We buy workshop equipment by open tender for the state's technical colleges and their production workshops. They need a floor-standing six-axis robot arm to load lathes, sort parts and teach on.

1. Payload 6 kg, with its centre of mass up to 100 mm ahead of the tool face and 50 mm off its axis. Reach 1.4 m from the waist axis to the wrist centre.
2. The waist swings at least 150° each way. The three body axes reach 90°/s and the three wrist axes 380°/s.
3. Repeatability ±0.1 mm.
4. Tool face to ISO 9409-1-40-4-M6. Air for 6 mm tube and at least six signal lines must be available on the arm, beyond the upper arm.
5. Arm and stand weigh at most 230 kg together, and the stand covers at most 550 x 550 mm of floor. The arm must also unbolt and fit our existing tables, which have four M16 threads on a 300 mm square.
6. Supply is 220 V three-phase from a separate cabinet that plugs in at the base. Motor ratings add up to 4.25 kW at most.
7. The arm holds its load when power fails, and still knows its position after ten weeks switched off.
8. Mechanical end stops wherever overtravel could damage the arm or its cables. A runaway waist may cost a small replaceable part, never a main structural one.
9. Indoor use at 5 to 40 °C, with coolant splash and fine swarf.
10. Motors, reducers, bearings and seals are catalogue items, so that we can tender for spares.
11. 300 a year, at a middle price.

The maker should have a general machine and fabrication shop with painting and assembly, and the usual outside suppliers of castings, forgings, mouldings, extrusions, gears, heat treatment, plating and electrical parts.

The designer's answer:

**What the shoulder has to hold**

The worst case is the arm stretched out level. I set the upper arm at 535 mm and the forearm at 685 mm, with the roll axis 180 mm off the elbow axis. The shoulder stands 165 mm ahead of the waist, so the reach is 165 + 535 + √(685² + 180²) = 1,408 mm.

My estimated masses are 21 kg for the upper arm, 14 for the elbow, 8 for the forearm and 3 for the wrist. With the payload, the shoulder holds 9.81 × (21 × 0.25 + 14 × 0.63 + 8 × 1.05 + 3 × 1.24 + 6 × 1.44) ≈ 342 N m. The same sum at the elbow gives about 128 N m.

A 1.5 kW motor gives 7.2 N m. Through a 121 to 1 cycloidal reducer at 0.8 efficiency that is 697 N m, so the reducer's 412 N m rating governs. That covers 342, so I need no spring or gas balancer. One size down fails twice: the smaller reducer is rated 245 N m, and a 750 W motor would give 2.39 × 121 × 0.8 = 231 N m. At the elbow the smaller pair is right: 2.39 × 109.2 × 0.8 = 209 N m, which I rate at 200.

The waist carries no gravity torque, but it swings about 46 kg m² at full stretch. I give it the shoulder's motor, gear and reducer, so there is one set of spares for both.

**The waist: motor on the axis or cables on the axis**

A hollow reducer would let the cables rise through the middle, but the motor would then stand aside and need another gear stage. I put the motor on the axis and lead the cables round. Two spring-guarded trunks lie as U-loops round the reducer's post inside the 340 mm base drum, in a plastic trough. The base grows, but the drive stays simple, and the loops roll instead of twisting.

**Iron below, aluminium above**

Each kilogram at the wrist costs 9.81 × 1.24 = 12 N m at the shoulder. So base, turret and upper arm are ductile iron, and the castings from the elbow out are A356. At 300 a year sand casting suits all of them: patterns are affordable, die-casting tools are not, and little but the faces, bores and threads that other pieces need is machined.

The upper arm could be an open ribbed channel, which needs no core between its hubs. I make it a closed box with 7 mm walls, about 106 mm wide and 50 deep at its waist. Its torsion constant is 4 × 4,257² × 7 / 284 ≈ 1.8 million mm⁴, some fifty times that of the same wall slit open. The price is a core, which rests in three 32 mm windows.

The stand is a 320 x 8 mm tube between two 20 mm plates, 420 mm high. It is welded because it is all flat plate and plain tube. The top plate is faced after welding, so that the feet don't rock.

**Three motors for the wrist**

I could put all three wrist motors behind the elbow and run nested shafts to bevel gears. That keeps mass back, but adds gear play just where repeatability is lost. I place each motor close to its own axis, with strain wave reducers. The twist motor inside the wrist weighs 0.62 kg and costs the shoulder only 7.5 N m.

- Roll: 200 W, belt 36 to 48 teeth, then 50 to 1. 0.64 × 66.7 × 0.72 = 30.7 N m, against about 13 to hold the load sideways.
- Bend: 200 W, belt 60 to 48, then 80 to 1. 0.64 × 64 × 0.72 = 29.5 N m. I rate it at 25, against about 13 needed.
- Twist: 100 W straight into 50 to 1. 0.32 × 50 × 0.72 = 11.5 N m, against 6 × 9.81 × 0.05 = 2.9.

The 180 mm offset makes room for the roll motor. Its underside lies 90 mm above the elbow axis, and the elbow barrel's radius is 74. The roll reducer is hollow, and an acetal sleeve keeps the wrist's leads off the fast shaft. Both belt motors sit on slotted steel plates for tensioning.

**Stops**

The waist's stop is a 30 mm S355 pin under the turret that meets rubber buffers on the base. At the drive's 1,030 N m peak it sees 1,030 / 0.189 ≈ 5.4 kN. That bends its 12 mm blade to about 110 MPa, so it survives normal hits. In a crash the mild pin is meant to yield before the castings do, and it comes out with one spring pin.

Shoulder and elbow have rubber buffers on cast lugs, 2° past their ranges. Roll has a steel dog that slides between two long buffers. Bend stops when the tool flange's rim meets rubber at the fork's root. Twist has no stop: none of the arm's own cables crosses it, and a tool's hose is left to the controller's limits.

**Cables, air and supply**

Two coded, latched connectors on the base panel take power and encoder cables. In the turret's hood the power and encoder trunks end at keyed plugs, so a damaged trunk can be changed without touching the arm's leads, though the turret has to be lifted off the base to reach the trunk's upper clamp. A 28 mm conduit runs up the outside of the upper arm to the elbow, where a side plate carries the air outlet and an eight-pin signal socket.

Every motor has a spring-applied brake and a multi-turn encoder. Two lithium cells keep the turn counts at 0.3 mA: ten weeks take 1,680 h × 0.3 = 504 mAh, and one cell holds 2,600. Either can be changed while the other holds.

Seven covers, cast or sheet, are sealed with flat rubber gaskets; the plate under the base has none. Turned pieces such as the roll shaft, trunnion and tool flange come from bar. Motors, reducers, belts, bearings, connectors and seals are bought.

**Building and servicing it**

The waist reducer goes into the turret first, and its carrier is bolted from below through the base, so this is done before the base meets the stand. The upper arm follows. The elbow, forearm and wrist are built on the bench and bolted on as one. A 160 mm hole in the stand reaches the waist's grease drain; on a closed table the arm has to be lifted off for that. Two eye bolts and a tapped boss for a third take the slings.

**Check against the brief**

1. Payload: met for holding on every axis, closest at the shoulder (342 of 412 N m). Full-speed moves with the offset load, and the tilting loads on the reducers' bearings, are to be tested. Reach: met, 1,408 mm.
2. Waist swing: met, ±170°. Speed: designed for at least 105°/s on the body and 435°/s on the wrist. The motors then run above rated speed, the waist's at 105 / 6 × 121 = 2,118 rpm, slowed as in item 8, so the speeds under load are to be tested.
3. Repeatability: I expect ±0.08 mm; to be tested.
4. Tool face: met, with four M6 on a 40 mm circle, a 50 mm spigot, a 25 mm recess and a 6 mm dowel hole. Air at the elbow: met, by a push-in fitting for 6 mm tube. Signals: met, as six of the socket's eight pins are left when 24 V and its return take two.
5. Mass: met, about 200 of 230 kg by estimate. Floor plate 480 mm square, of 550: met. Four 18 mm holes on 300 mm: met.
6. Supply: met. 2 × 1,500 + 750 + 2 × 200 + 100 = 4,250 W.
7. Position memory: met, 504 of 2,600 mAh. Brakes: fitted on every motor. The shoulder's must hold about 342 / 121 = 2.8 N m, which is to be tested.
8. Stops: fitted on five axes. Whether the castings outlast the waist's pin, and what the other four stops can take at full speed, has still to be worked out. The waist crash is to be tested, and it is tight. At 145°/s the arm would carry ½ × 46 × 2.53² ≈ 147 J and the rotor perhaps 50 more, while I expect the pin to absorb about 175 J in bending. The rest would go into shearing its blade. A sheared blade stops nothing, so I hold the waist to 105°/s and have its drive trip at 115: (147 + 50) × (115 / 145)² ≈ 124 J. Bending can take that, but a waist that runs away just below 115 isn't tripped, and its motor's 5.4 kN at the pin uses up the other 51 J in about 9 mm of give. Nor does 5.4 kN hold unless the drive's current is limited to suit: its 24 A peak would give 3 × 697 = 2,091 N m, or 11 kN. So I must set that limit, and either have the drive cut out on its following error too or give the pin a stronger blade. Then the crash must be tested with the motor still driving.
9. Splash, swarf and 5 to 40 °C: gaskets on seven covers and a lip seal at the waist; to be tested.
10. Catalogue parts: met for motors, reducers, bearings and seals; missed for the input gears of the three body axes, which are made to drawing. No catalogue has the flat gaskets in these shapes, so the spares list is to name 1 mm NBR sheet, which a college can cut with the cover as its pattern; the buyer has yet to say whether that will do. The gears must be ordered with the reducers, whose makers have still to be asked for a listed gear that fits these motor shafts. There is one more catch. To carry the axis's 25 N m, the bend reducer has to come from a high-torque series (29 N m), because its seat in the fork has no room for a larger size. That narrows the choice of suppliers, so I must find out how many list one that fits.
11. Price: not costed. That needs quotes for the motors, reducers and castings at 300 a year.

One more trade-off: the bend stop uses the flange's rim, so a tool much wider than 82 mm may touch the fork first. The controller's limits must be set for each tool. A tool that wide must also carry a rubber buffer all round, as the twist axis can turn any side of it to the fork, and what the fork can bear there has to be worked out before release.

Before release I have still to bring the catalogue gears into the model below.

design.py (build123d, millimetres) builds the pieces and their assembly, and ends with product, the parts list, where each made piece names the folder of its shop programs. Its other words: bodies: what moves as one, the first standing still; joins: how the copies of a body hold; joints: a tree, each at 0 in the pose drawn; stops: copies that meet at the end of a range; couples: gears, screws, belts and cables; cables: drawn only; order: each copy with the way it comes from, and how far; show: about six seconds of the product at work; stands: false if it is held, hung or bolted down; mounted: what a wall, door or bench holds; yearly: how many are made in a year; spec: the ratings, loads, sizes and flows of such a product; drives: what moves each axis; tools: tool points with their payload. Part 1 of 5:

FILE: design.py
"""Six-axis industrial arm, 6 kg at 1.4 m, on a steel pedestal. Each link is drawn in its own frame; the arm reaches toward -x."""
import math
from bisect import bisect
from functools import cache
from itertools import accumulate
from typing import NamedTuple

from build123d import *


# ---------------------------------------------------------------- axes and pose
PEDESTAL_H = 420
SHOULDER_X, SHOULDER_Z = -165, 363  # axis 2 from axis 1 and from the feet
ARM_L = 535  # axis 2 to axis 3
ROLL_Z = 180  # axis 3 to axis 4
FOREARM_L = 685  # axis 3 to the wrist centre
TOOL_L = 100  # wrist centre to the flange's face
LEAN, FOLD, ROLL = 18.3, 52.3, 90  # arm back from upright, forearm down from square, forearm rolled
# the lug on the junction box limits the waist's turn; axes 1 to 5 meet a buffer just beyond each end of their ranges
WAIST_RANGE, BACK, FORWARD, OPEN, SHUT, ROLL_RANGE, BEND_RANGE, TWIST_RANGE = 170, 60, 140, 155, 80, 170, 120, 360

# ---------------------------------------------------------------- standard sizes
PITCH = {3: 0.5, 4: 0.7, 5: 0.8, 6: 1, 8: 1.25, 10: 1.5, 16: 2}
CLEAR = {3: 3.4, 4: 4.5, 5: 5.5, 6: 6.6, 8: 9, 10: 11, 16: 18}
HEAD = {3: (5.5, 2.5), 4: (7, 3), 5: (8.5, 4), 6: (10, 5), 8: (13, 6), 10: (16, 8), 16: (24, 14)}  # ISO 4762: head, key
NUT = {4: (7, 3.2), 6: (10, 5.2), 12: (18, 6), 16: (24, 8)}  # ISO 4032, and from M12 the thin ISO 4035: flats, height
LEAD_IN = 0.5  # chamfer at seats and spigots
EDGE_BREAK, CAST_ROUND = 0.3, 2  # on the cut and the cast edges that a hand meets
FIT = 0.02  # taken off a spigot's diameter, and off a hole for a press fit
TIGHT = 0.01  # k5, on a shaft under a bearing
DRAFT = 1.2
GASKET_T, GASKET = 1, 0.8  # under each cover: as cut, and squeezed
AXES = {"+X": (1, 0, 0), "-X": (-1, 0, 0), "+Y": (0, 1, 0), "-Y": (0, -1, 0), "+Z": (0, 0, 1), "-Z": (0, 0, -1)}
UP = (Align.CENTER, Align.CENTER, Align.MIN)
CENTRE = [(0, 0)]


class Holes(NamedTuple):
    """Like holes in a face that looks toward `up` at `level`; spots are the two other coordinates, in x, y, z order."""
    up: str
    level: float
    spots: list
    d: float
    depth: float
    kind: str = "drill"  # drill, tap, ream, seat (a bored recess with a lead-in) or eye (one without)
    sink: tuple = ()  # counterbore above the level: diameter, height
    fine: float = 0  # pitch of a fine thread
    splay: tuple = ()  # the holes lean away from the face's centre: degrees, and how far beyond the level they start

    @property
    def pitch(self):
        return self.fine or PITCH[self.d]

    def from_behind(self, beyond):
        """The same bore as its far end sees it, carried on past its mouth."""
        way = int(self.up[0] + "1")
        return self._replace(up=("-" if way > 0 else "+") + self.up[1], level=self.level - way * self.depth, depth=self.depth + beyond, kind="eye")

    def points(self):
        k = "XYZ".index(self.up[1])
        return [(*spot[:k], self.level, *spot[k:]) for spot in self.spots]

    def places(self):
        if not self.splay:
            return [Plane(p, z_dir=AXES[self.up]).location for p in self.points()]
        (angle, start), centre = self.splay, self._replace(spots=CENTRE).points()[0]
        return [Plane(p, Vector(p) - centre, AXES[self.up]).location * Rot(0, angle, 0) * Pos(0, 0, start) for p in self.points()]


def polar(r, angle, at=(0, 0)):
    return at[0] + r * math.cos(math.radians(angle)), at[1] + r * math.sin(math.radians(angle))


def circle_of(n, pcd, start=0, at=(0, 0)):
    return [polar(pcd / 2, start + 360 * k / n, at) for k in range(n)]


def grid_of(a, b, at=(0, 0)):
    return [(at[0] + i * a / 2, at[1] + j * b / 2) for i in (-1, 1) for j in (-1, 1)]


def shifted(spots, at):
    return [(u + at[0], v + at[1]) for u, v in spots]


def plug_port(up, level, spots, depth, rise=4):
    """Port for a DIN 908 M8x1 plug, with its spot face."""
    return Holes(up, level, spots, 8, depth, "tap", (14, rise), 1)


def dowel_seat(up, level, spots, size):
    """Reamed hole that takes half of a dowel (diameter, length) as a press fit."""
    return Holes(up, level, spots, size[0] - FIT, size[1] / 2, "ream")


def nick(up, level, r, angle, at=(0, 0), length=6):
    """A zero mark: a notch 1 deep in a rim, cut at the radius r. Each joint has a pair, which lines up at its zero."""
    return Holes(up, level, [polar(r, angle, at)], 4, length)


# ---------------------------------------------------------------- end stops
# An L-shaped buffer of 90 Shore A lies against the flank of a cast lug; two screws hold its flap on the lug's face.
STOP_BUFFER, WAIST_BUFFER = (20, 19), (26, 25)  # width, height
BUFFER_T, FLAP_L, FLAP_T, FLAP_SPOTS = 12, 12, 3, [(-7, -6), (-7, 6)]
STOP_MARGIN = 2  # degrees from the end of the shoulder's or elbow's range to the buffer
WAIST_MARGIN, ROLL_MARGIN, BEND_MARGIN = 0.5, 1, 10  # the same for axes 1, 4 and 5


class Flank(NamedTuple):
    """The side of a lug that bears a buffer: the lug's face, the middle of the flank's edge in it, and the angle that the flank looks to."""
    up: str
    level: float
    at: tuple
    angle: float

    @property
    def screws(self):
        return Holes(self.up, self.level, [polar(v, self.angle + 90, polar(u, self.angle, self.at)) for u, v in FLAP_SPOTS], 3, 8, "tap")


# ---------------------------------------------------------------- bought drives
class Motor(NamedTuple):
    """AC servo motor: the flange's face is z = 0, the shaft points to +z, the sockets to +x."""
    size: float
    ends: tuple  # rear ends of the stator frame, the brake and the encoder
    flange: float
    pilot: float
    pilot_h: float
    pcd: float
    screw: int
    shaft: float
    shaft_l: float
    key: tuple  # DIN 6885: width, height over the shaft, length
    torque: float

    @property
    def spots(self):
        return circle_of(2 if self.size == 40 else 4, self.pcd, 45)


class Cycloid(NamedTuple):
    """Two-stage cycloidal reducer; heights run from the motor's face toward the output."""
    od: float
    body: float
    pcd: float
    screw: int
    start: float
    seat: float
    flange: float
    top: float
    out: float
    out_d: float
    pinion: int
    wheel: int
    bolt: int
    bolt_r: float
    pin_r: float

    @property
    def spots(self):
        return circle_of(16, self.pcd, 11.25)

    @property
    def bolts(self):
        """The carrier's twelve bolts, in fours between its cranks."""
        return [polar(self.bolt_r, a + b) for a in (60, 180, 300) for b in (-36, -12, 12, 36)]

    @property
    def pin(self):
        return [(-self.pin_r, 0)]


class Wave(NamedTuple):
    """Strain wave unit with a crossed roller bearing; z = 0 is its seat, the output looks to +z."""
    od: float
    flange: tuple
    pcd: float
    screws: int
    screw: int
    body: float
    back: float
    back_d: float
    top: float
    out: float
    out_d: float
    out_pcd: float
    out_screws: int
    out_screw: int
    hub: float


MOTOR_130 = Motor(130, (105, 150, 190), 12, 110, 6, 145, 8, 22, 44, (8, 3, 28), 7.2)  # 1.5 kW
MOTOR_80 = Motor(80, (78, 114, 138), 8, 70, 3, 90, 5, 19, 30, (6, 2.5, 20), 2.39)  # 750 W
MOTOR_60 = Motor(60, (52, 80, 100), 7, 50, 3, 70, 5, 14, 30, (5, 2, 16), 0.64)  # 200 W
MOTOR_40 = Motor(40, (54, 80, 98), 5, 30, 2.5, 46, 4, 8, 25, (), 0.32)  # 100 W, with a flat
BIG = Cycloid(159, 136, 148, 6, 76, 92, 22, 124, 130, 118, 18, 54, 10, 48, 30)  # axes 1 and 2
SMALL = Cycloid(133, 113, 123, 5, 62, 76, 14, 104, 110, 94, 17, 46, 8, 38, 25)  # axis 3
RING_PINS, MODULE, BACKLASH, GEAR_W, PINION_W = 40, 1, 0.08, 10, 11
CARRIER_PIN, NECK_PIN, BEND_PIN, BEND_PIN_AT = (8, 16), (5, 12), (6, 12), [polar(20, 150)]  # dowels that clock the links
DIAMOND = (0.65, 0.4)  # half diagonals of a diamond pin's head, in diameters; they leave lands of a fifth of it
ROLL_UNIT = Wave(110, (0, 9), 100, 12, 4, 90, -27, 90, 17, 21, 76, 57, 12, 4, 35)
BEND_UNIT = Wave(80, (-8, 0), 72, 8, 3, 64, -12.5, 64, 21, 25, 50, 34, 6, 5, 12)
BEND_CUP = (43.2, -9.5, 18)  # its full-length flexspline of size 17: diameter, open end, bottom
# two 6901 bearings in that unit, in bosses of its rear cover and of its output, carry the input shaft and the belt's pull
INPUT_BEARING, INPUT_BEARING_Z, INPUT_BOSS, INPUT_LIP = (12, 24, 6), (-16, 15), 30, 1.5
TWIST_UNIT = Wave(74, (0, 7), 66, 8, 3, 58, -2, 48, 21, 25, 47, 40, 8, 3, 14)
WAVE_RATIO, BEND_RATIO = 50, 80  # axes 4 and 6, and axis 5
BELT_PITCH, BELT_W, BELT_LAND, BELT_BACK = 3, 9, 0.38, 0.8  # HTD 3M
DRIVEN_TEETH, ROLL_BELT, BEND_BELT = 48, (36, 82), (60, 179)  # teeth of the driven pulleys, and of each motor's pulley and belt
PULLEY_W, PULLEY_RIM = 13, 1.2


def belt_span(driving, teeth):
    """Distance between the pulleys of a belt with so many teeth."""
    run = (teeth - (driving + DRIVEN_TEETH) / 2) * BELT_PITCH
    step = (DRIVEN_TEETH - driving) * BELT_PITCH / (2 * math.pi)
    return (run + math.sqrt(run ** 2 - 8 * step ** 2)) / 4


# ---------------------------------------------------------------- pedestal
PLATE_T, PLATE_X, PLATE_Y, PLATE_R = 20, 376, 356, 34
PLATE_SKIM, PLATE_ISLAND = 1, 260  # the mounting plate is faced after welding, outside this circle
PLATE_CLAMPS = Holes("+Z", PLATE_SKIM, circle_of(4, 226, 45), 8, PLATE_T + 2)
TUBE_L = PEDESTAL_H - 2 * PLATE_T + PLATE_SKIM
TUBE_D, TUBE_WALL = 320, 8
HAND_HOLE = Holes("+Y", TUBE_D / 2, [(0, 260)], 160, 34, "eye")  # on the far side; it reaches the waist's drain and carrier bolts
FLOOR_PLATE, ANCHOR_PITCH, ANCHOR_D, VENT_D = 480, 400, 22, 200
FLOOR_PLATE_CLAMPS = PLATE_CLAMPS._replace(level=PLATE_T)  # hold the floor plate on the mill
FOOT_PITCH, FOOT_H, FOOT_END, DOWEL_D = 300, 27, 173, 8
FEET = grid_of(FOOT_PITCH, FOOT_PITCH)
DOWELS, DOWEL_L, DOWEL_PROUD, DOWEL_PLAY = [(-124, -146), (124, -146)], 20, 6, 0.03  # a round pin and a diamond pin
PLATE_HOLES = [Holes("+Z", 0, FEET, 16, PLATE_T + 4, "tap"), Holes("+Z", 0, DOWELS, DOWEL_D - FIT, DOWEL_L - DOWEL_PROUD, "ream")]

# ---------------------------------------------------------------- base
DRUM_R, DRUM_LOW, DRUM_TOP = 170, 10, 207
BOX_X, BOX_Y, BOX_TOP, BOX_EDGE = 240, 121, 180, 8
BOX_NECK, BOX_FLARE = 100, (166, 208)  # half width at the drum, and where it widens
IRON_WALL, FLOOR_LOW, FLOOR_TOP = 8, 4, 26  # the thick floor ties the post to the drum and the feet
WAIST_MOTOR_Z = 242
POST_R, POST_TOP, WELL_R, WELL_TOP = 75, WAIST_MOTOR_Z - BIG.out, 65, 76  # post under the waist carrier
POST_RIM = 4
MOUTH_Y, MOUTH_Z, MOUTH_LIP = 102, (30, 160), 12  # opening behind the panel
PANEL_T, PANEL_Y, PANEL_Z = 4, 117, (13, 177)
PANEL_SPOTS = [(y, z) for y in (-110, 0, 110) for z in (21, 169)]
WAIST_LUG, WAIST_LUG_X, WAIST_LUG_Z, WAIST_MARK_R = (28, 26), 189, 203, 167
WAIST_LUG_TIE, ROOF_PAD = 12, (90, 10)  # the lug runs on into the drum, and the box's roof is thicker under it: width, depth
WAIST_FLANKS = [Flank("+Z", WAIST_LUG_Z, (WAIST_LUG_X, s * WAIST_LUG[1] / 2), s * 90) for s in (1, -1)]
WAIST_SEAL, SEAL_LAND, LAND_Z = (322, 6), (312, 328), 208  # seat of the lip seal in the rim, and the land under the deck that it runs on
CLOSING_D, CLOSING_T, CLOSING_Z, CLOSING_SPOTS = 156, 2, FLOOR_LOW + 3, circle_of(4, 144, 45)
EARTH_AT, EARTH_SEAT, BOX_FLOOR = (205, -84), 17, FLOOR_TOP + 1  # earth stud in the junction box, and its ring terminal
RING_TERMINAL_BARE_HOLE = 6.4  # hole in the palm
RING_TERMINAL_BARE_B = 10  # palm width
RING_TERMINAL_BARE_T = 1.7  # palm thickness
RING_TERMINAL_BARE_L = 23  # length overall
RING_TERMINAL_BARE_TUBE = 5.5  # tube diameter
RING_TERMINAL_BARE_INNER = 3.8  # tube bore
RING_TERMINAL_BARE_BARREL = 8  # tube length for the crimp
# The trunks lie in two close-wound spring guards, which are clamped on the floor and under the deck and roll round the post as U-loops.
# The lower legs lie in a plastic trough and the upper legs on its shelf, under a cover that turns with the deck
TRUNKS = {"power": (16, 1, -3), "air": (6, 1, 8), "encoder": (13, -1, 0)}  # diameter, side of the post, place in the guard
TRUNK_GUARDS = {1: (22, 27), -1: (16, 20)}  # bore and outside, by the side of the post
FLOOR_CLAMP, DECK_CLAMP, LOOP_END = (108, 38), (120, 48), 138  # radius and angle of the clamps, and the angle at which the bends start
TRUNK_CLAMP, TRUNK_PITCH, TRUNK_SEAT = (52, 24, 33), 38, 23
FLOOR_SPOTS, DECK_SPOTS = ([polar(r + k * TRUNK_PITCH / 2, s * angle) for s in (1, -1) for k in (-1, 1)] for r, angle in (FLOOR_CLAMP, DECK_CLAMP))
TROUGH_T, TROUGH_DRAFT, TROUGH_BLEND, TROUGH_EYE, TROUGH_WINDOW = 3, 3, 6, 166, (56, 112)  # the window looks to the junction box: half angle, top
TROUGH_R, TROUGH_Z = (121, 152), (FLOOR_TOP + TROUGH_T, 147, 174)  # inside: wall and rim; floor, shelf and top
TROUGH_BUSH = (5.3, 8, 12, 1)  # steel bushes take the screws' load off the plastic: bore, shank, flange and its thickness
TROUGH_HOLES = Holes("+Z", TROUGH_Z[0], [polar(92, angle) for angle in (65, 180, 295)], CLEAR[TROUGH_BUSH[1]], TROUGH_T)
LOOP_COVER, LOOP_COVER_T, LOOP_COVER_SPOTS = (93, 150, 44), 3, [polar(143, 132), polar(143, -132)]  # radii, and half the angle of its gap
BASE = dict(
    feet=Holes("+Z", FOOT_H, FEET, CLEAR[16], FOOT_H + 1, sink=(34, 3)),
    dowels=Holes("-Z", 0, DOWELS, DOWEL_D + DOWEL_PLAY, FOOT_H + 3, "ream"),
    pilot=Holes("+Z", POST_TOP + POST_RIM, CENTRE, BIG.out_d, POST_RIM, "seat"),
    carrier=Holes("-Z", WELL_TOP + 2, BIG.bolts, CLEAR[BIG.bolt], POST_TOP - WELL_TOP, sink=(18, 3)),
    carrier_pin=dowel_seat("+Z", POST_TOP, BIG.pin, CARRIER_PIN),
    drain=plug_port("-Z", WELL_TOP + 2, CENTRE, POST_TOP - WELL_TOP, 3),
    recess=Holes("-Z", FLOOR_LOW, CENTRE, CLOSING_D + 2, CLOSING_Z - FLOOR_LOW, "seat"),
    closing=Holes("-Z", CLOSING_Z, CLOSING_SPOTS, 4, 9, "tap"),
    earth=Holes("-Z", EARTH_SEAT, [EARTH_AT], 6, BOX_FLOOR - EARTH_SEAT + 2, "tap", (14, EARTH_SEAT - DRUM_LOW)),
    trunk_clamps=Holes("-Z", FLOOR_LOW, FLOOR_SPOTS, 6, FLOOR_TOP - FLOOR_LOW + 2, "tap"),
    trough=Holes("+Z", FLOOR_TOP, TROUGH_HOLES.spots, 5, 10, "tap"),
    weep=Holes("-Z", FLOOR_LOW, [(-148, 0)], CLEAR[4], FLOOR_TOP - FLOOR_LOW + 1),
    seal=Holes("+Z", DRUM_TOP, CENTRE, *WAIST_SEAL, "seat"),
    mark=nick("+Z", DRUM_TOP, WAIST_MARK_R, 0),
    panel=Holes("+X", BOX_X, PANEL_SPOTS, 4, 9, "tap"))

# size 16B connectors, the air inlet and the battery board
PANEL_X = BOX_X + GASKET
SOCKETS, SOCKET_SCREWS, SOCKET_CUT = [(-67, 89), (-1, 89)], (32, 103), (35, 86)
SOCKET_FLANGE, SOCKET_BODY, SOCKET_H, HOOD_H = (45, 115, 4), (43, 93), 29, 76
GLANDS, GLAND_H = (32, 25), 29
CODE_PIN, CODE_AT = (4, 12), (11, 39)  # the coding pin stands right in one connector and left in the other
LEVER_PIVOT, LEVER_PEG = (33, 16), (27, 35)
SOCKET_SPOTS = [s for at in SOCKETS for s in grid_of(*SOCKET_SCREWS, at)]
BOARD_AT, BOARD_SIZE, BOARD_T, BOARD_PITCH, SPACER_L = (75, 102), (50, 96), 1.6, 76, 16
BOARD_SPOTS = shifted([(0, -BOARD_PITCH / 2), (0, BOARD_PITCH / 2)], BOARD_AT)
BOARD_PLUG = (14, -38)
CELL_X, CELL_D, CELL_L = 13, 14.5, 50.5  # ER14505
AIR_INLET = (38, 42)
PANEL = dict(
    screws=Holes("+X", PANEL_X + PANEL_T, PANEL_SPOTS, CLEAR[4], PANEL_T),
    board=Holes("+X", PANEL_X + PANEL_T, BOARD_SPOTS, CLEAR[3], PANEL_T),
    sockets=Holes("+X", PANEL_X + PANEL_T, SOCKET_SPOTS, 4, PANEL_T + 2, "tap"),
    air=Holes("+X", PANEL_X + PANEL_T, [AIR_INLET], 12.3, PANEL_T))

# ---------------------------------------------------------------- turret
DISC_R, DISC_LOW, DISC_TOP, HOOD_TOP = 166, 210, 222, 266
HOOD_FOOT, HOOD_CROWN, HOOD_END = (62, 92, 160), (74, 72, 120), 180  # front x, half widths there and at HOOD_END
HATCH, HATCH_X = (52, 112), 122  # opening under the cover
COVER_T, COVER_SPOTS = 2, [(158, 0), (134, -82), (134, 82), (92, -71), (92, 71)]
RATING_PLATE, RATING_X, RATING_T = (70, 126), 115, 0.5
MOTOR_PAD, PAD_CORNER, SLEEVE_R = 134, 26, 84
SHOULDER_MOTOR_Y, RING_R, RING_Y, CONE = -44, 97, (6, 56), (68, -38)
SHOULDER = (SHOULDER_X, SHOULDER_Z)
SHOULDER_SEAT_Y = SHOULDER_MOTOR_Y + BIG.seat
LEG_Y, LEG_X = (-40, 44), (-158, -72)
# the lugs that the arm's buffers meet; the rear one is cut back to a square round the waist motor's screws
FRONT_LUG, REAR_LUG, LUG_ROOT, LUG_W, CHEEK_LUG_Y, LUG_RELIEF = 121, 117, 84, 24, (44, 65.5), 117
LEG_FOOT, LEG_PAD = ((-102, 2), 102, 19), ((-108, 2), 76, 96, 14)  # the leg's flare into the motor's pad, and the pad under it
PAD_X, PAD_Y, PAD_TOP, CLAMP_PITCH = 46, 108, 228, 34
CLAMP_SKEW = 18  # the far pad's clamp lies in line with the conduit's port
PAD_SPOTS = [*circle_of(2, CLAMP_PITCH, 90 - CLAMP_SKEW, (PAD_X, PAD_Y)), *circle_of(2, CLAMP_PITCH, 90, (PAD_X, -PAD_Y))]
EYES = [(-61, -117), (-61, 104)]
RING_BOSS, RING_BOSS_Z = (SHOULDER_X + 81, 2), SHOULDER_Z + 62  # takes an M8 eye bolt for the third sling, above the folded robot's centre of mass
GATE_PAD = (SHOULDER_X, 30)
# The waist's stop pin sits in a socket in a lug at the foot of the leg. Its blade meets the buffers flat; in a crash it bends and spares the castings
STOP_PIN_X, STOP_PIN_D, STOP_PIN_PLAY, STOP_PIN_Z, STOP_LUG = -WAIST_LUG_X, 30, 0.05, (-25, 35), (86, 60, 25, 44)
BLADE_ANGLE, BLADE_ROOT, CROSS_PIN, CROSS_PIN_Z = 180 - WAIST_RANGE - WAIST_MARGIN, 4, (8, 50, 1.5), 22
BLADE_HALF = polar(WAIST_LUG_X, BLADE_ANGLE)[1] - WAIST_LUG[1] / 2 - BUFFER_T
STOP_PIN_HOLE = Holes("+Y", STOP_PIN_D / 2, [(0, CROSS_PIN_Z)], CROSS_PIN[0], STOP_PIN_D + 2)
LEAD_HOLE = (-108, -66)  # for the leads of motor 2
LEAD_PORT, LEAD_WAY = (72, -64, 252), (1, 0.5, -0.25)  # for the leads of motor 1
LEAD_BUSH, MOTOR_LEADS = (22, 16), [(8, 4.5, 0), (7, -5, 0)]  # split rubber bushes in these ports, and the diameter and place of each lead in them
CONDUIT_BUSH_SIZE = (28, 31, 40)  # bore, outside, length
CONDUIT_D, CONDUIT_H = 28, 26
CONDUIT_PORT, CONDUIT_WAY = (108, 88, 245), (*polar(1, 180 - CLAMP_SKEW), 0.15)
# two strips of keyed plugs on a ledge in the hood: x, width, number of plugs
STRIPS, STRIP_L, STRIP_FOOT, STRIP_H, STRIP_PITCH, LEDGE_TOP = {"power": (110, 22, 6), "signal": (136, 16, 7)}, 104, 6, 20, 95, 220
STRIP_SPOTS = [(x, s * STRIP_PITCH / 2) for x, _, _ in STRIPS.values() for s in (-1, 1)]
WAIST_FILL = (0, -78)
FILL_Z = 200  # the cored passage from the waist's filler to its gears
TRUNK_BOSS, TRUNK_BOSS_Z = 17, 186  # bosses of the trunk clamps and the loop cover under the deck
GEAR_SEAT, CASE_PLAY = 30, 0.08  # depth of a reducer's bore, and its play over the bought case
TURRET = dict(
    motor_1=Holes("+Z", WAIST_MOTOR_Z, CENTRE, MOTOR_130.pilot, 14, "seat"),
    motor_1_screws=Holes("+Z", WAIST_MOTOR_Z, MOTOR_130.spots, MOTOR_130.screw, 15, "tap"),
    pads=Holes("+Z", PAD_TOP, PAD_SPOTS, 6, 13, "tap"),
    eyes=Holes("+Z", PAD_TOP, EYES, 10, 21, "tap"),
    boss=Holes("+Z", RING_BOSS_Z, [RING_BOSS], 8, 16, "tap", (21, 8)),
    cover=Holes("+Z", HOOD_TOP, COVER_SPOTS, 4, 10, "tap"),
    strips=Holes("+Z", LEDGE_TOP, STRIP_SPOTS, 4, 12, "tap"),
    shoulder_fill=plug_port("+Z", SHOULDER_Z + 87, [(SHOULDER_X - 10, -14)], 32),
    waist_fill=plug_port("+Z", DISC_TOP - 2.5, [WAIST_FILL], 13, 3.5),
    trunk_clamps=Holes("-Z", TRUNK_BOSS_Z, DECK_SPOTS, 6, 15, "tap"),
    loop_cover=Holes("-Z", TRUNK_BOSS_Z, LOOP_COVER_SPOTS, 6, 15, "tap"),
    case_1=Holes("-Z", WAIST_MOTOR_Z - BIG.seat, CENTRE, BIG.body + CASE_PLAY, GEAR_SEAT, "seat"),
    case_1_screws=Holes("-Z", WAIST_MOTOR_Z - BIG.seat, BIG.spots, BIG.screw, 15, "tap"),
    leads=Holes("-Z", DISC_LOW, [LEAD_HOLE], LEAD_BUSH[0], 14),
    mark_1=nick("-Z", DISC_LOW, WAIST_MARK_R, 0, length=14),
    mark_2=nick("+Y", RING_Y[1], RING_R + 1, 90, SHOULDER, 10),
    pin=Holes("-Z", DISC_LOW, [(STOP_PIN_X, 0)], STOP_PIN_D, STOP_PIN_Z[1], "seat"),
    cross_pin=Holes("+Y", STOP_LUG[1] / 2, [(STOP_PIN_X, DISC_LOW + CROSS_PIN_Z)], CROSS_PIN[0], STOP_LUG[1] + 2),
    motor_2=Holes("-Y", SHOULDER_MOTOR_Y, [SHOULDER], MOTOR_130.pilot, 14, "seat"),
    motor_2_screws=Holes("-Y", SHOULDER_MOTOR_Y, shifted(MOTOR_130.spots, SHOULDER), MOTOR_130.screw, 15, "tap"),
    rim_2=Holes("+Y", RING_Y[1], [SHOULDER], BIG.od + 3, RING_Y[1] - SHOULDER_SEAT_Y, "seat"),
    case_2=Holes("+Y", SHOULDER_SEAT_Y, [SHOULDER], BIG.body + CASE_PLAY, GEAR_SEAT, "seat"),
    case_2_screws=Holes("+Y", SHOULDER_SEAT_Y, shifted(BIG.spots, SHOULDER), BIG.screw, 15, "tap"))

# ---------------------------------------------------------------- upper arm
ARM_Y, ARM_PARTING, ARM_EDGE = (68, 127), 75, 6
HUB_R, ELBOW_R = 92, 74
ARM_BACK = (124, 112)  # its far side at the shoulder and at the elbow
ARM_SIDE, ARM_BLEND = ((74, 0), (53, 320), (58, ARM_L)), 140  # half width along the arm
ARM_WALL, HUB_BACK, HUB_RIM = 7, 105, 11  # the closed box between the hubs, and the wells of their bolts
CORE_WINDOW, CORE_WINDOWS = 32, [(0, 135), (0, 260), (0, 385)]  # in the far side
ELBOW_MOTOR_Y = -18
CLAMP_X, CLAMP_Z, RIB_L, RIB_W = 23, (180, 430), (96, 92), 16  # ribs that carry the conduit clamps
CLAMP_SPOTS = [(CLAMP_X + k * CLAMP_PITCH / 2, z) for z in CLAMP_Z for k in (-1, 1)]
# lugs of the shoulder's and elbow's buffers: axis, inner radius, angles of the flanks
LUG_Y, LUG_L, ARM_LUGS = 51, 21, (((0, 0), 100, (80, 100)), ((0, ARM_L), 78, (-88, -73)))
*SHOULDER_FLANKS, BARE_FLANK, OPEN_FLANK = (Flank("-Y", LUG_Y, polar(r + LUG_L / 2, a, at), a + turn) for at, r, angles in ARM_LUGS for a, turn in zip(angles, (-90, 90)))
ARM_FLANKS, ELBOW_MARK = [*SHOULDER_FLANKS, OPEN_FLANK], -85
HUBS = ((BIG, SHOULDER_MOTOR_Y, (0, 0)), (SMALL, ELBOW_MOTOR_Y, (0, ARM_L)))
ARM = dict(
    clamps=Holes("+Y", ARM_Y[1], CLAMP_SPOTS, 6, 13, "tap"),
    vent=Holes("-Y", ARM_Y[0], [(-26, ARM_L - 108)], 6, ARM_Y[1] - ARM_Y[0] + 2),  # it and the lugs' holes hold the arm on the mill
    lugs=Holes("-Y", LUG_Y, [polar(r + LUG_L / 2, sum(angles) / 2, at) for at, r, angles in ARM_LUGS], 6, ARM_Y[1] - LUG_Y + 2),
    **{f"mark_{k}": nick("-Y", LUG_Y, r - 1, angle, at) for k, (at, r, _), angle in zip((2, 3), ARM_LUGS, (90, ELBOW_MARK))},
    **{f"pin_{k}": dowel_seat("-Y", y + c.out, shifted(c.pin, at), CARRIER_PIN) for k, (c, y, at) in enumerate(HUBS, 2)},
    drains=plug_port("+Y", HUB_BACK - 2, [at for _, _, at in HUBS], 21, 3),
    **{f"recess_{k}": Holes("-Y", ARM_Y[0], [at], c.od + 4, y + c.out - 4 - ARM_Y[0], "seat") for k, (c, y, at) in enumerate(HUBS, 2)},
    **{f"pilot_{k}": Holes("-Y", y + c.out - 4, [at], c.out_d, 4, "seat") for k, (c, y, at) in enumerate(HUBS, 2)},
    **{f"carrier_{k}": Holes("+Y", HUB_BACK - 2, shifted(c.bolts, at), CLEAR[c.bolt], HUB_BACK - y - c.out, sink=(2 * c.bolt - 2, 3)) for k, (c, y, at) in enumerate(HUBS, 2)})

# ---------------------------------------------------------------- elbow
BARREL_Y, BARREL_BORE, CAP_Y, CAP_R, CAP_EDGE = (-92, 64), 61, -165, 68, 21
ALU_WALL, COVER_WALL = 6, 4
# The arm's buffer meets a buttress at the open end; at the folded end a buffer on the housing meets the bare flank of the arm's lug
OPEN_LUG, OPEN_LUG_Y = [(0, 60), (0, 94), (-10, 94), (-44, 58), (-44, 40)], (48, 62)
OPEN_TURN, FOLD_ANGLE = 180 - OPEN_FLANK.angle - OPEN - STOP_MARGIN, BARE_FLANK.angle - SHUT - STOP_MARGIN
FOLD_LUG, FOLD_FLANK = (30, 36), Flank("+Y", OPEN_LUG_Y[1] - FLAP_T, polar(BUFFER_T, FOLD_ANGLE, polar(ARM_LUGS[1][1] + LUG_L / 2, FOLD_ANGLE + 90)), FOLD_ANGLE + 180)
ELBOW_SEAT_Y = ELBOW_MOTOR_Y + SMALL.seat
ROLL_FRONT, ROLL_REAR, BULKHEAD, SADDLE_TOP = -218, -62, 12, 76
ROLL_AXIS = (0, ROLL_Z)
# along x: lowest and highest z, half width, fullness
ROLL_ROWS = [(ROLL_FRONT - 4, 119, 241, 61, 2), (-208, 114, 241, 61, 2.1), (-190, 96, 242, 62, 2.7), (-165, 74, 243, 63, 3.6),
             (-120, 36, 243, 63, 4.6), (-80, -4, 243, 63, 5.4), (ROLL_REAR + 6, -28, 243, 63, 5.6)]
REAR_ROWS = [(ROLL_REAR, 80, 241, 61, 4.5), (-38, 87, 239, 58, 4.3), (1, 101, 235, 52, 4)]
REAR_EDGE, REAR_SPOTS, REAR_SEAT = 18, [(-55, 170), (55, 170)], -48
CAP_SPOTS, CAP_SEAT = circle_of(3, 132, 30), -106
TOP_BOSSES, TOP_BOSS_R, TOP_BOSS_Z = grid_of(90, 82, (-117, 0)), 8, 249  # for what the user mounts on the arm
SERVICE_AT, SERVICE_SIZE, SERVICE_Y, SERVICE_T, SERVICE_WINDOW = (-122, 171), 82, -66, 3, 56
SERVICE_SPOTS = grid_of(70, 70, SERVICE_AT)
SERVICE_FACE = SERVICE_Y - GASKET - SERVICE_T
AIR_OUTLET, SIGNAL_OUTLET = (-111, 189), (-135, 161)
ELBOW_PORT, ELBOW_PORT_Y, CONDUIT_SEAL = (-130, 190), 72, 10  # where the conduit enters
# the leads in the conduit: diameter, and place in the seal of its fitting
LEADS = {"elbow power": (6, -3, 8), "elbow encoder": (5, -9, 4), "roll power": (5, 3, -9), "roll encoder": (5, -4, -9), "air": (6, -9, -3), "signals": (5, -3, -2),
         "bend power": (5, 9, -3), "bend encoder": (5, 9, 3), "twist power": (4.5, 3, 8), "twist encoder": (4, 3, 1)}
ROLL_MOTOR_Z = ROLL_Z - belt_span(*ROLL_BELT)
SLIDE_T, SLIDE_PLAY, ROLL_SLOTS, BEND_SLOTS = 5, 4, (80, 36), (80, 38)  # the slots stand clear of the belts' runs
ROLL_SLIDE, BEND_SLIDE = ((94, 60, 17), ROLL_SLOTS, 90), ((98, 64, 7), BEND_SLOTS, 0)  # length, width and corners; the slots, and their angle
ELBOW_MOTOR_WALL = 21  # between the elbow motor and its grease room; the threads of its screws end blind in it
MOTOR_GROOVE = (75, 2.5)  # for the O-ring under the elbow motor's plain flange: mean diameter, width
MOTOR_WINDOW, SOCKET_NOTCH = (66, 68), (16, 26)
CABLE_WINDOW, SHAFT_EYE = (28, 213), 43
# split rubber bushes grip the leads of axes 5 and 6 each side of the roll sleeve, and those of axis 6 in the trunnion: their places
ROLL_LEADS = {"bend power": (4, 4), "bend encoder": (-4, -4), "twist power": (4, -4), "twist encoder": (-4, 4)}
WRIST_LEADS, GRIP_L = {"twist power": 1, "twist encoder": -1}, (12, 6)  # their sides of the forearm
# beyond the saddle they run on without their sheaths, as five twisted groups: phases, brake with earth, and the encoder's three pairs
GROUP_D, GROUPS = 2, {"twist power": [polar(3.5, a) for a in (144, 216)], "twist encoder": [polar(3.5, a) for a in (72, 0, -72)]}
GUARD, GUARD_BOSS = (48, 50, 100), (29, 7)  # the tube round the fast shaft: bore, outside, length; its boss on the bulkhead: radius, height
# from each grease plug a cross passage in a rib meets one to a port in the roll reducer's back
GREASE_X, GREASE_Z, GREASE_WAYS, GREASE_RIB, PORT_RING = -177, (140, 198), [(-8, 143.5), (-33, 198)], (26, 18), 6
ROLL_BEARING, BEND_BEARING = (35, 47, 7), (50, 65, 7)  # 6807 and 6810; each is tight on its shaft, and its outer ring slides
END_FLOAT = 1
ELBOW = dict(
    motor=Holes("-Y", ELBOW_MOTOR_Y, CENTRE, MOTOR_80.pilot, ELBOW_MOTOR_WALL, "seat"),
    motor_screws=Holes("-Y", ELBOW_MOTOR_Y, MOTOR_80.spots, MOTOR_80.screw, 14, "tap"),
    cap=Holes("-Y", BARREL_Y[0], CAP_SPOTS, 4, 13, "tap"),
    service=Holes("-Y", SERVICE_Y, SERVICE_SPOTS, 4, 13, "tap"),
    plugs=plug_port("-Y", -60, [(GREASE_X, z) for z in GREASE_Z], 16),
    **{f"cross_{k}": Holes("-Y", -60, [(GREASE_X, z)], 7, y + 63) for k, (z, (y, _)) in enumerate(zip(GREASE_Z, GREASE_WAYS), 1)},
    ways=Holes("-X", ROLL_FRONT - ROLL_UNIT.back + 1.6, GREASE_WAYS, 4, 14, sink=(8, 1.4)),
    mark_3=nick("+Y", BARREL_Y[1], ELBOW_R - 0.5, ELBOW_MARK, length=15),
    mark_4=nick("-X", ROLL_FRONT, 62, 90, ROLL_AXIS),
    cables=Holes("+X", ROLL_REAR, [CABLE_WINDOW], LEAD_BUSH[0], BULKHEAD + 1),
    bracket=Holes("+X", ROLL_REAR, circle_of(2, 62, 0, ROLL_AXIS), 4, 11, "tap"),
    guard=Holes("-X", ROLL_REAR - BULKHEAD - GUARD_BOSS[1], [ROLL_AXIS], GUARD[1] + 0.2, GUARD_BOSS[1] - 1, "seat"),
    rim=Holes("+Y", BARREL_Y[1], CENTRE, SMALL.od + 2, BARREL_Y[1] - ELBOW_SEAT_Y, "seat"),
    case=Holes("+Y", ELBOW_SEAT_Y, CENTRE, SMALL.body + CASE_PLAY, GEAR_SEAT - 2, "seat"),
    case_screws=Holes("+Y", ELBOW_SEAT_Y, SMALL.spots, SMALL.screw, 13, "tap"),
    port=Holes("+Y", ELBOW_PORT_Y, [ELBOW_PORT], 32, 20, "tap", fine=1.5),
    unit=Holes("-X", ROLL_FRONT, [ROLL_AXIS], ROLL_UNIT.body, 0.2 - ROLL_UNIT.back, "seat"),
    unit_screws=Holes("-X", ROLL_FRONT, circle_of(ROLL_UNIT.screws, ROLL_UNIT.pcd, 15, ROLL_AXIS), ROLL_UNIT.screw, 13, "tap"),
    bearing=Holes("-X", ROLL_REAR - BULKHEAD - 1, [ROLL_AXIS], ROLL_BEARING[1] + FIT, ROLL_BEARING[2] + 1 + END_FLOAT, "seat"),
    shaft=Holes("-X", ROLL_REAR - BULKHEAD + ROLL_BEARING[2] + END_FLOAT, [ROLL_AXIS], SHAFT_EYE, 7, "eye"),
    slide=Holes("+X", ROLL_REAR, grid_of(*ROLL_SLOTS, (0, ROLL_MOTOR_Z)), 4, 11, "tap"),
    rear=Holes("+X", ROLL_REAR, REAR_SPOTS, 5, 14, "tap"),
    fill=plug_port("+X", ELBOW_R - 3, [(40, 0)], 19),
    top=Holes("+Z", TOP_BOSS_Z, TOP_BOSSES, 6, 10, "tap"))
CAP_HOLES = Holes("-Y", CAP_SEAT, CAP_SPOTS, CLEAR[4], BARREL_Y[0] - CAP_SEAT + 1, sink=(18, 58))
REAR_HOLES = Holes("+X", REAR_SEAT, REAR_SPOTS, CLEAR[5], REAR_SEAT - ROLL_REAR + 1, sink=(18, 52))
SERVICE = dict(
    screws=Holes("-Y", SERVICE_FACE, SERVICE_SPOTS, CLEAR[4], SERVICE_T),
    air=Holes("-Y", SERVICE_FACE, [AIR_OUTLET], 12.3, SERVICE_T),
    signal=Holes("-Y", SERVICE_FACE, [SIGNAL_OUTLET], 16.3, SERVICE_T))

# turned pieces of the roll axis; their z runs forward from the roll unit's seat
COLLAR_R, COLLAR_SKIRT, COLLAR_FLOOR, COLLAR_END, COLLAR_BORE = 60, 56, 33, 70, 84
COLLAR_WELL = (72, 43)  # round the heads of the reducer's screws: diameter, top
NECK_PCD, NECK_LEAN, NECK_GRIP = 103, 10, 11  # the neck's screws lean outward, so that a straight driver passes the swell of the forearm
NECK_SPOTS = circle_of(8, NECK_PCD, 22.5)
# The roll stop: the tooth of a steel dog meets the post of a curved block under four of the reducer's screws.
# The dog slides in a curved pocket of the collar, between two long rubber buffers
DOG_R, DOG_Z, DOG_ANGLE, DOG_PLAY = 48, ROLL_UNIT.out - 2, 22, 0.3
DOG_POCKET, ROLL_BUFFER = (67, 14, 20), (11.5, 19)  # half angle, width and depth; width and height
TOOTH_X, TOOTH_H, TOOTH_ANGLE = 45.6, 5, 180 - ROLL_RANGE - ROLL_MARGIN
STOP_ARC, STOP_FOOT, STOP_POST = (45.3, 55.5, 52), 4.5, (6, 9.5)  # radii and half angle; height; width and height
STOP_HOLES = Holes("+Z", 2.2, [polar(ROLL_UNIT.pcd / 2, a) for a in (-45, -15, 15, 45)], CLEAR[4], 3, sink=(8, STOP_FOOT - 2.2))
SLEEVE_D, SLEEVE_BORE, SLEEVE_END, SLEEVE_FLANGE, SLEEVE_SPOTS = 27, 22, -188, (44, 4), circle_of(3, 36)
BRACKET, BRACKET_T, BRACKET_SPACER = (74, 12, 38), 4, (4.3, 8, 27)  # bears the sleeve's rear end: length, width, hub
BRACKET_EYE = Holes("+Z", BRACKET_T, CENTRE, SLEEVE_D + 0.1, BRACKET_T + 1, "seat")
INPUT_END, INPUT_D, INPUT_BORE, INPUT_SPOTS = -34, 50, 29, circle_of(6, 43)
SHAFT_FLANGE, SHAFT_D, SHAFT_END, SHAFT_FLAT = (56, 5), 37, -181, (17, -163.5, 8)
ROLL_PULLEY_X = -50  # front faces of both roll pulleys' rims
COLLAR = dict(
    output=Holes("+Z", COLLAR_FLOOR, circle_of(ROLL_UNIT.out_screws, ROLL_UNIT.out_pcd), CLEAR[4], COLLAR_FLOOR - ROLL_UNIT.out + 1),
    sleeve=Holes("+Z", COLLAR_FLOOR, SLEEVE_SPOTS, 3, 8, "tap"),
    neck=Holes("+Z", COLLAR_END, NECK_SPOTS, 5, 17, "tap", splay=(NECK_LEAN, 1)),
    neck_pin=dowel_seat("+Z", COLLAR_END, [(NECK_PCD / 2, 0)], NECK_PIN),
    mark=nick("-Z", 1, COLLAR_R + 1, 0))

# ---------------------------------------------------------------- forearm
NECK_X, NECK_FLANGE, NECK_R, SPIGOT = ROLL_FRONT - COLLAR_END, 12, 46, 4
SPIGOT_D = COLLAR_BORE - 0.1
NECK_STEP = (47.5, 2.5)  # what the back-facing cutter leaves: radius, height
NECK_BEVEL = 2.5  # on that step and on the flange's back edge, just deeper than the screws' seats
NECK_FACET = (50, 5.5)  # the leaning seat of each neck screw: diameter of its scallop, and how far that reaches past the screw
FORK_R, FORK_Y, GAP_Y, GAP_X = 50, (-57, 52), 41, -588
# along x: y from, y to, half height, fullness
FORK_ROWS = [(-FOREARM_L - FORK_R, -72, 67, 50, 6), (-600, -72, 67, 50, 6), (-470, -72, 67, 50, 6), (-440, -71, 66, 50, 5.6), (-412, -68, 63, 49, 4.2),
             (-391, -59, 54, 48, 2.9), (-375, -50, 48, 47, 2.2), (-352, -NECK_R, NECK_R, NECK_R, 2), (NECK_X - 6, -NECK_R, NECK_R, NECK_R, 2)]
LID_R, LID_REAR, BELT_LID, CABLE_LID = 47, -437, (28, 37, 0), (14, 33, 1.5)  # side covers: depth, half height of the crown, upright land at the rim
LAND_DRAFT = 3
LID_SPOTS = [(x, s * z) for x, z in ((-630, 40), (-515, 40), (-405, 24)) for s in (-1, 1)]
BEND_SEAT_Y, BEND_MOTOR_Y, BEND_WEB, BEND_PULLEY_Y = -54, -49, 8, -67
BEND_MOTOR_X = -FOREARM_L + belt_span(*BEND_BELT)
BAY_X, BAY_Z, BAY_R, SIDE_WINDOW = (-580, -442), 32, 8, (-574, -424)  # motor bay and cable window
TENSION_BLOCK, TENSION_GAP, TENSION_H = (10, 28, 10), 6, 4.5  # the block of the belt's jack screw, and its gap to the slide
TENSION_X = BEND_MOTOR_X - (BEND_SLIDE[0][0] + TENSION_BLOCK[0]) / 2 - TENSION_GAP
TENSION_SPOTS, TENSION_BOLT_L = [(TENSION_X, -9), (TENSION_X, 9)], 25
BEND_AXIS, BEND_BEARING_Y, BEND_MARK = (-FOREARM_L, 0), 42, 146
SADDLE_X, SADDLE, SADDLE_EAR, SADDLE_PITCH, SADDLE_LEAD = -604, (12, 34, 8), 4, 24, 3.5  # clamps the leads of axis 6 to the cheek
BUFFER, BUFFER_Z = (12, 22, 21), 36.5  # the two buffers at the fork's root stop axis 5: thickness, width, height
BUFFER_RIB = 7  # they stand against the ends of this rib
FOREARM = dict(
    neck=Holes("-X", NECK_X, NECK_SPOTS, CLEAR[5], NECK_GRIP + 1, splay=(NECK_LEAN, NECK_GRIP)),
    neck_pin=Holes("+X", NECK_X, [(0, NECK_PCD / 2)], NECK_PIN[0] + FIT, 7, "ream"),
    saddle=Holes("+Y", FORK_Y[1], circle_of(2, SADDLE_PITCH, 90, (SADDLE_X, 0)), 4, 7.5, "tap"),
    mark=nick("+Y", FORK_Y[1], FORK_R, BEND_MARK, BEND_AXIS, FORK_Y[1] - GAP_Y),
    flange=Holes("-Y", FORK_Y[0], [BEND_AXIS], BEND_UNIT.od + 1, BEND_SEAT_Y - FORK_Y[0], "seat"),
    unit=Holes("-Y", BEND_SEAT_Y, [BEND_AXIS], BEND_UNIT.body, 14, "seat"),
    unit_screws=Holes("-Y", BEND_SEAT_Y, circle_of(BEND_UNIT.screws, BEND_UNIT.pcd, 22.5, BEND_AXIS), BEND_UNIT.screw, 9, "tap"),
    slide=Holes("-Y", BEND_MOTOR_Y, grid_of(*BEND_SLOTS, (BEND_MOTOR_X, 0)), 4, 11, "tap"),
    tension=Holes("-Y", BEND_MOTOR_Y, TENSION_SPOTS, 4, 11, "tap"),
    belt_lid=Holes("-Y", FORK_Y[0], LID_SPOTS, 4, 9, "tap"),
    bearing=Holes("+Y", FORK_Y[1], [BEND_AXIS], BEND_BEARING[1] + FIT, FORK_Y[1] - GAP_Y + 1, "seat"),
    cable_lid=Holes("+Y", FORK_Y[1], LID_SPOTS, 4, 7, "tap"))
BELT_LID_HOLES = Holes("-Y", FORK_Y[0] - 9, LID_SPOTS, CLEAR[4], 10, sink=(8, BELT_LID[0] - 9))
CABLE_LID_HOLES = Holes("+Y", FORK_Y[1] + 3.5, LID_SPOTS, CLEAR[4], 4.5, sink=(9, 12))

# ---------------------------------------------------------------- wrist
WRIST_R, WRIST_Y, NOSE_R, NOSE_X, TAIL = 44, 39, 37, -52, (60, 35, 31)
WRIST_ROOM, WRIST_EYE = (-22, 29, 25), 33  # y from, y to, half height
NOSE_BORE, NOSE_BORE_X = 56, -30  # bored to well past the twist motor's flange and screw heads
OUTPUT_Y, OUTPUT_WALL, OUTPUT_SPOTS = BEND_SEAT_Y + BEND_UNIT.out, 5, circle_of(BEND_UNIT.out_screws, BEND_UNIT.out_pcd)
ADAPTER_T, ADAPTER_SPIGOT, SEAL = 12, 4.5, (8, 22, 7)
TRUNNION_BORE, TRUNNION_END, TRUNNION_SPOTS, CLIP = 28, 54, circle_of(6, 39, 30), (47, 2)
TRUNNION_NOSE = 30  # it holds the lead grip this far in, which leaves the cores room for a wide bend
TWIST_SPOTS = circle_of(TWIST_UNIT.screws, TWIST_UNIT.pcd, 22.5)
WRIST = dict(
    recess=Holes("-Y", -WRIST_Y, CENTRE, BEND_UNIT.body + 2, WRIST_Y + OUTPUT_Y - 2, "seat"),
    pilot=Holes("-Y", OUTPUT_Y - 2, CENTRE, BEND_UNIT.out_d, 2, "seat"),
    output_pin=dowel_seat("-Y", OUTPUT_Y, BEND_PIN_AT, BEND_PIN)._replace(depth=8),
    mark=nick("+Y", WRIST_Y, WRIST_R + 1, BEND_MARK),
    trunnion=Holes("+Y", WRIST_Y, CENTRE, BEND_BEARING[0], 2, "seat"),
    eye=Holes("+Y", WRIST_Y - 2, CENTRE, WRIST_EYE, 9, "seat"),
    trunnion_screws=Holes("+Y", WRIST_Y - 2, TRUNNION_SPOTS, 3, 9.5, "tap"),
    output=Holes("+Y", OUTPUT_Y + OUTPUT_WALL, OUTPUT_SPOTS, CLEAR[BEND_UNIT.out_screw], OUTPUT_WALL + 1, sink=(11, 4)),
    access=Holes("+Y", WRIST_Y - 2, OUTPUT_SPOTS, 12, 10),  # scallops in the eye, for those screws and their driver
    gauge=Holes("+Z", NOSE_R, [(-38, 0)], 3, 3),  # takes the pin of a zeroing gauge
    nose=Holes("-X", NOSE_X, CENTRE, NOSE_BORE, NOSE_BORE_X - NOSE_X, "seat"),
    nose_screws=Holes("-X", NOSE_X, TWIST_SPOTS, 3, 8, "tap"))
ADAPTER = dict(
    through=Holes("+Z", ADAPTER_T, TWIST_SPOTS, CLEAR[3], ADAPTER_T + 1),
    mark=nick("+Z", ADAPTER_T, NOSE_R + 1, -90),
    motor=Holes("-Z", -ADAPTER_SPIGOT, MOTOR_40.spots, MOTOR_40.screw, 9, "tap"))
# ISO 9409-1-40-4-M6; z runs from the twist unit's seat
TOOL_FACE, TOOL_RIM, TOOL_PILOT, TOOL_RECESS, TOOL_PCD = TOOL_L + NOSE_X - ADAPTER_T, (82, 7), 50, (25, 6.5), 40
TOOL_BACK = TWIST_UNIT.out - 2
TOOL = dict(
    threads=Holes("+Z", TOOL_FACE, circle_of(4, TOOL_PCD, 45), 6, 13, "tap"),
    mark=nick("+Z", TOOL_BACK + TOOL_RIM[1], TOOL_RIM[0] / 2 + 1, 0, length=TOOL_RIM[1]),
    dowel=Holes("+Z", TOOL_FACE, circle_of(1, TOOL_PCD), 6, 7, "ream"),
    screws=Holes("+Z", TOOL_FACE - 4, circle_of(TWIST_UNIT.out_screws, TWIST_UNIT.out_pcd, 22.5), CLEAR[3], 8, sink=(6, 4)))


# ---------------------------------------------------------------- small parts
O_CORD, O_GROOVE = 2, (2.7, 1.6)
OUTPUT_SEAL = 34  # round a carrier's grease bore, inside its bolts
PLUG_RING = (8, 12, 1)  # DIN 7603
SOCKET_AT = {"power": (82, -75), "encoder": (64, -172)}  # round sockets of the 130 mm motors
SOCKET_THREAD = {"power": 32, "encoder": 28}  # MS shells 20 and 18; their 1 1/4-18 and 1 1/8-18 UNEF threads are drawn as 32 and 28 x 1.4
CABINET_CABLES = ((24, 160), (16, 95))  # power and encoder: diameter, and the radius on which each droops from its gland
TIE_T, TIE_W, TIE_PITCH, TIE_COUNT = 1.2, (4.8, 2.5), 20, 4  # ties on the cabinet's cables, and narrow ones on the waist motor's leads
GEAR_HUB, GEAR_RELIEF, GEAR_SCREW = 14, 4, 5  # input gears: hub over the bore, chip room of the keyway, end screw
TENSION = dict(
    screws=Holes("-Y", BEND_MOTOR_Y - TENSION_BLOCK[2], TENSION_SPOTS, CLEAR[4], TENSION_BLOCK[2] + 1),
    bolt=Holes("-X", TENSION_X - TENSION_BLOCK[0] / 2, [(BEND_MOTOR_Y - TENSION_H, 0)], 4, TENSION_BLOCK[0] + 2, "tap"))
SLIDE_HOLES = [Holes("+Z", SLIDE_T, MOTOR_60.spots, MOTOR_60.screw, SLIDE_T + 2, "tap"), Holes("+Z", SLIDE_T, CENTRE, MOTOR_60.pilot, SLIDE_T + 1, "seat")]
SHAFT_HOLES = Holes("-Z", INPUT_END - SHAFT_FLANGE[1], INPUT_SPOTS, CLEAR[3], SHAFT_FLANGE[1] + 1)
SLEEVE_HOLES = Holes("+Z", COLLAR_FLOOR + SLEEVE_FLANGE[1], SLEEVE_SPOTS, CLEAR[3], SLEEVE_FLANGE[1] + 1)
TRUNNION_HOLES = Holes("+Z", TRUNNION_END - 3.5, TRUNNION_SPOTS, CLEAR[3], TRUNNION_END - WRIST_Y - 1, sink=(6, 3.5))  # the heads lie below the leads


# ================================================================ modelling helpers
def across(axis, level, at=(0, 0)):
    """The plane that looks toward `axis` at `level`, with its origin over `at`; on planes across y, local x is x."""
    origin = Holes(axis, level, [at], 0, 0).points()[0]
    return Plane(origin, x_dir=(0, 1, 0) if axis[1] == "X" else (1, 0, 0), z_dir=AXES[axis])


def on_flank(flank):
    """The place of a buffer: z out of the lug's face, x out of its flank."""
    ahead = Holes(flank.up, 0, [polar(1, flank.angle)], 0, 0).points()[0]
    return Plane(across(*flank[:3]).origin, ahead, AXES[flank.up]).location


def side(y):
    """The x-z plane at y, seen from -y."""
    return Plane.XZ.offset(-y)


def turned(profile, blends=()):
    """A half section (r, z) revolved about z; blends are (corner's number, radius)."""
    with BuildPart() as part:
        with BuildSketch(Plane.XZ) as section:
            Polygon(*profile, align=None)
            for k, radius in blends:
                fillet(section.vertices().sort_by_distance((*profile[k], 0))[0], radius)
        revolve(axis=Axis.Z)
    return part.part


def tube_of(bore, outside, z0, z1):
    return turned([(bore / 2, z0), (outside / 2, z0), (outside / 2, z1), (bore / 2, z1)])


def slab(plane, a, b, corner, height, taper=0):
    """A block with rounded corners that stands on the plane."""
    with BuildPart() as part:
        with BuildSketch(plane):
            RectangleRounded(a, b, corner)
        extrude(amount=height, taper=taper)
    return part.part


def stub(plane, r, height, taper=DRAFT):
    """A drafted round boss that stands on the plane."""
    return plane.location * turned([(0, 0), (r, 0), (r - height * math.tan(math.radians(taper)), height), (0, height)])


def cutters(*sets):
    """The solids that these holes take away. Threads are plain, with three pitches of tap drill beyond; the drill goes 0.5 beyond a reamer."""
    solids = []
    for h in sets:
        r = h.d / 2
        mouth = [(0, h.sink[1]), (h.sink[0] / 2, h.sink[1]), (h.sink[0] / 2, 0), (r, 0)] if h.sink else [(0, 0), (r, 0)]
        if h.kind == "seat":
            mouth = [(0, 0), (r + LEAD_IN, 0), (r, -LEAD_IN)]
        floor = [(r, -h.depth), (0, -h.depth)]
        if h.kind == "tap":
            core, end = r - h.pitch / 2, -h.depth - 3 * h.pitch
            floor = [(r, -h.depth), (core, -h.depth), (core, end), (0, end)]
        if h.kind == "ream":
            floor = [(r, -h.depth), (r - 0.1, -h.depth), (r - 0.1, -h.depth - 0.5), (0, -h.depth - 0.5)]
        tool = turned(mouth + floor)
        solids += [place * tool for place in h.places()]
    return solids


def section(x, y0, y1, z0, z1, n, slope):
    """The outline across x, y0 to y1 wide and z0 to z1 high; n is 2 for an ellipse, 6 for nearly square. Both halves lean in from z = 0 by the draft."""
    y, half, edges = (y0 + y1) / 2, (y1 - y0) / 2, []
    for high in (z1, z0):
        lean = min(slope * abs(high), 0.6 * half)
        turns = [k * math.pi / 400 for k in range(401)]
        rise = [abs(math.sin(t)) ** (2 / n) if 0 < k < 400 else 0 for k, t in enumerate(turns)]
        fine = [Vector(x, y + (half - lean * r) * math.copysign(abs(math.cos(t)) ** (2 / n), math.cos(t)), high * r) for t, r in zip(turns, rise)]
        run = [0, *accumulate((b - a).length for a, b in zip(fine, fine[1:]))]
        spots = [(bisect(run, s := run[-1] * k / 16) - 1, s) for k in range(1, 16)]
        points = [fine[0], *(fine[i] + (fine[i + 1] - fine[i]) * ((s - run[i]) / (run[i + 1] - run[i])) for i, s in spots), fine[-1]]
        ways = [Vector(0, -lean, way * high).normalized() * (run[-1] / 16) for way in (1, -1)]
        edges.append(Edge.make_spline(points, ways, parameters=list(range(17)), scale=False))
    return Wire(edges)


def rounded_end(before, last, x, radius):
    """Rows that carry the taper of the last two on to x, and round the edge there."""
    rows = []
    for f in (1, 0.97, 0.87, 0.7, 0.5, 0.3, 0.12):
        t, e = (x - radius * (1 - math.sqrt(1 - f * f)) - before[0]) / (last[0] - before[0]), radius * (1 - f)
        rows.append([a + t * (b - a) + k * e for a, b, k in zip(before, last, (0, 1, -1, 1, -1, 0))])
    return rows


def even(rows):
    """Rows at even steps, on curves that pass through the given ones and never overshoot them."""
    steps = [math.hypot(b[0] - a[0], max(abs(v - u) for u, v in zip(a[1:5], b[1:5]))) for a, b in zip(rows, rows[1:])]
    rates = [[(v - u) / h for u, v in zip(a, b)] for a, b, h in zip(rows, rows[1:], steps)]
    slopes = [rates[0], *([2 * p * q / (p + q) if p * q > 0 else 0 for p, q in zip(a, b)] for a, b in zip(rates, rates[1:])), rates[-1]]
    out, count = [], min(max(round(sum(steps) / 15), 16), 32)
    for i in range(count):
        s, k = i * sum(steps) / (count - 1), 0
        while k < len(steps) - 1 and s > steps[k]:
            s, k = s - steps[k], k + 1
        t, h = s / steps[k], steps[k]
        out.append([(1 + 2 * t) * (1 - t) ** 2 * a + t * (1 - t) ** 2 * h * p + t * t * (3 - 2 * t) * b + t * t * (t - 1) * h * q
                    for a, b, p, q in zip(rows[k], rows[k + 1], slopes[k], slopes[k + 1])])
    return out


def flowing(rows, wall=0.0, edge=0, draft=1.5, at=Plane.XY):
    """A smooth solid along x through rows (x, y0, y1, z0, z1, n), parted at z = 0. With `wall`, the room inside it; `edge` rounds the last end."""
    if wall:
        def rate(k, i):
            a, b = rows[max(k - 1, 0)], rows[min(k + 1, len(rows) - 1)]
            return (b[i] - a[i]) / (b[0] - a[0])
        rows = [(r[0], *(r[i] + wall * math.hypot(1, rate(k, i)) * (1 if i % 2 else -1) for i in range(1, 5)), r[5]) for k, r in enumerate(rows)]
    if edge:
        rows = rows[:-1] + rounded_end(*rows[-2:], rows[-1][0] - wall, edge - wall)
    return Solid.make_loft([at * section(*r, math.tan(math.radians(draft))) for r in even(rows)])


def gear_outline(teeth):
    """Involute spur teeth of 20 degrees, the first on +x."""
    pitch_r = MODULE * teeth / 2
    base, root, tip = pitch_r * math.cos(math.radians(20)), pitch_r - 1.25 * MODULE, pitch_r + MODULE

    def half(r):
        involute = [math.tan(a) - a for a in (math.radians(20), math.acos(min(base / r, 1)))]
        return math.degrees((math.pi * MODULE - BACKLASH) / (4 * pitch_r) + involute[0] - involute[1])

    with BuildSketch() as outline:
        with BuildLine():
            low = max(base, root)
            for a in (360 * k / teeth for k in range(teeth)):
                for s in (-1, 1):
                    ThreePointArc(*(polar(r, a + s * half(r)) for r in (low, pitch_r, tip)))
                    if low > root:
                        Line(polar(root, a + s * half(root)), polar(low, a + s * half(low)))
                ThreePointArc(polar(tip, a - half(tip)), polar(tip, a), polar(tip, a + half(tip)))
                ThreePointArc(polar(root, a + half(root)), polar(root, a + 180 / teeth), polar(root, a + 360 / teeth - half(root)))
        make_face()
    return outline.sketch


# ================================================================ castings
# An `outside` is the casting's skin and a `room` what its core leaves hollow; `stock` is the machining allowance on their seats.
def gear_room(c, m, wall, stock):
    """Grease room between a motor's pilot and its reducer's bore, along z from the motor's face."""
    bore = c.seat - GEAR_SEAT + 2 * (c is SMALL)
    a, b, wide = m.pilot / 2 - 2.5, c.body / 2 - 2.5, c.body / 2 - 8 + 10 * (c is SMALL)
    return turned([(0, -stock - 1), (a, -stock - 1), (a, wall), (wide, wall), (wide, bore), (b, bore), (b, c.seat + 8 + stock), (0, c.seat + 8 + stock)])


def off_axis(edge):
    return math.hypot((edge @ 0.5).X, (edge @ 0.5).Y)


def box_plan(inset, front, rear):
    half = [(front, BOX_NECK - inset), (BOX_FLARE[0] + inset / 4, BOX_NECK - inset), (BOX_FLARE[1] + inset / 4, BOX_Y - inset), (rear, BOX_Y - inset)]
    with BuildSketch() as plan:
        Polygon(*[(x, -y) for x, y in half], *half[::-1], align=None)
        fillet(plan.vertices().filter_by(lambda v: front + 1 < v.X < rear - 1), 24)
    return plan.sketch
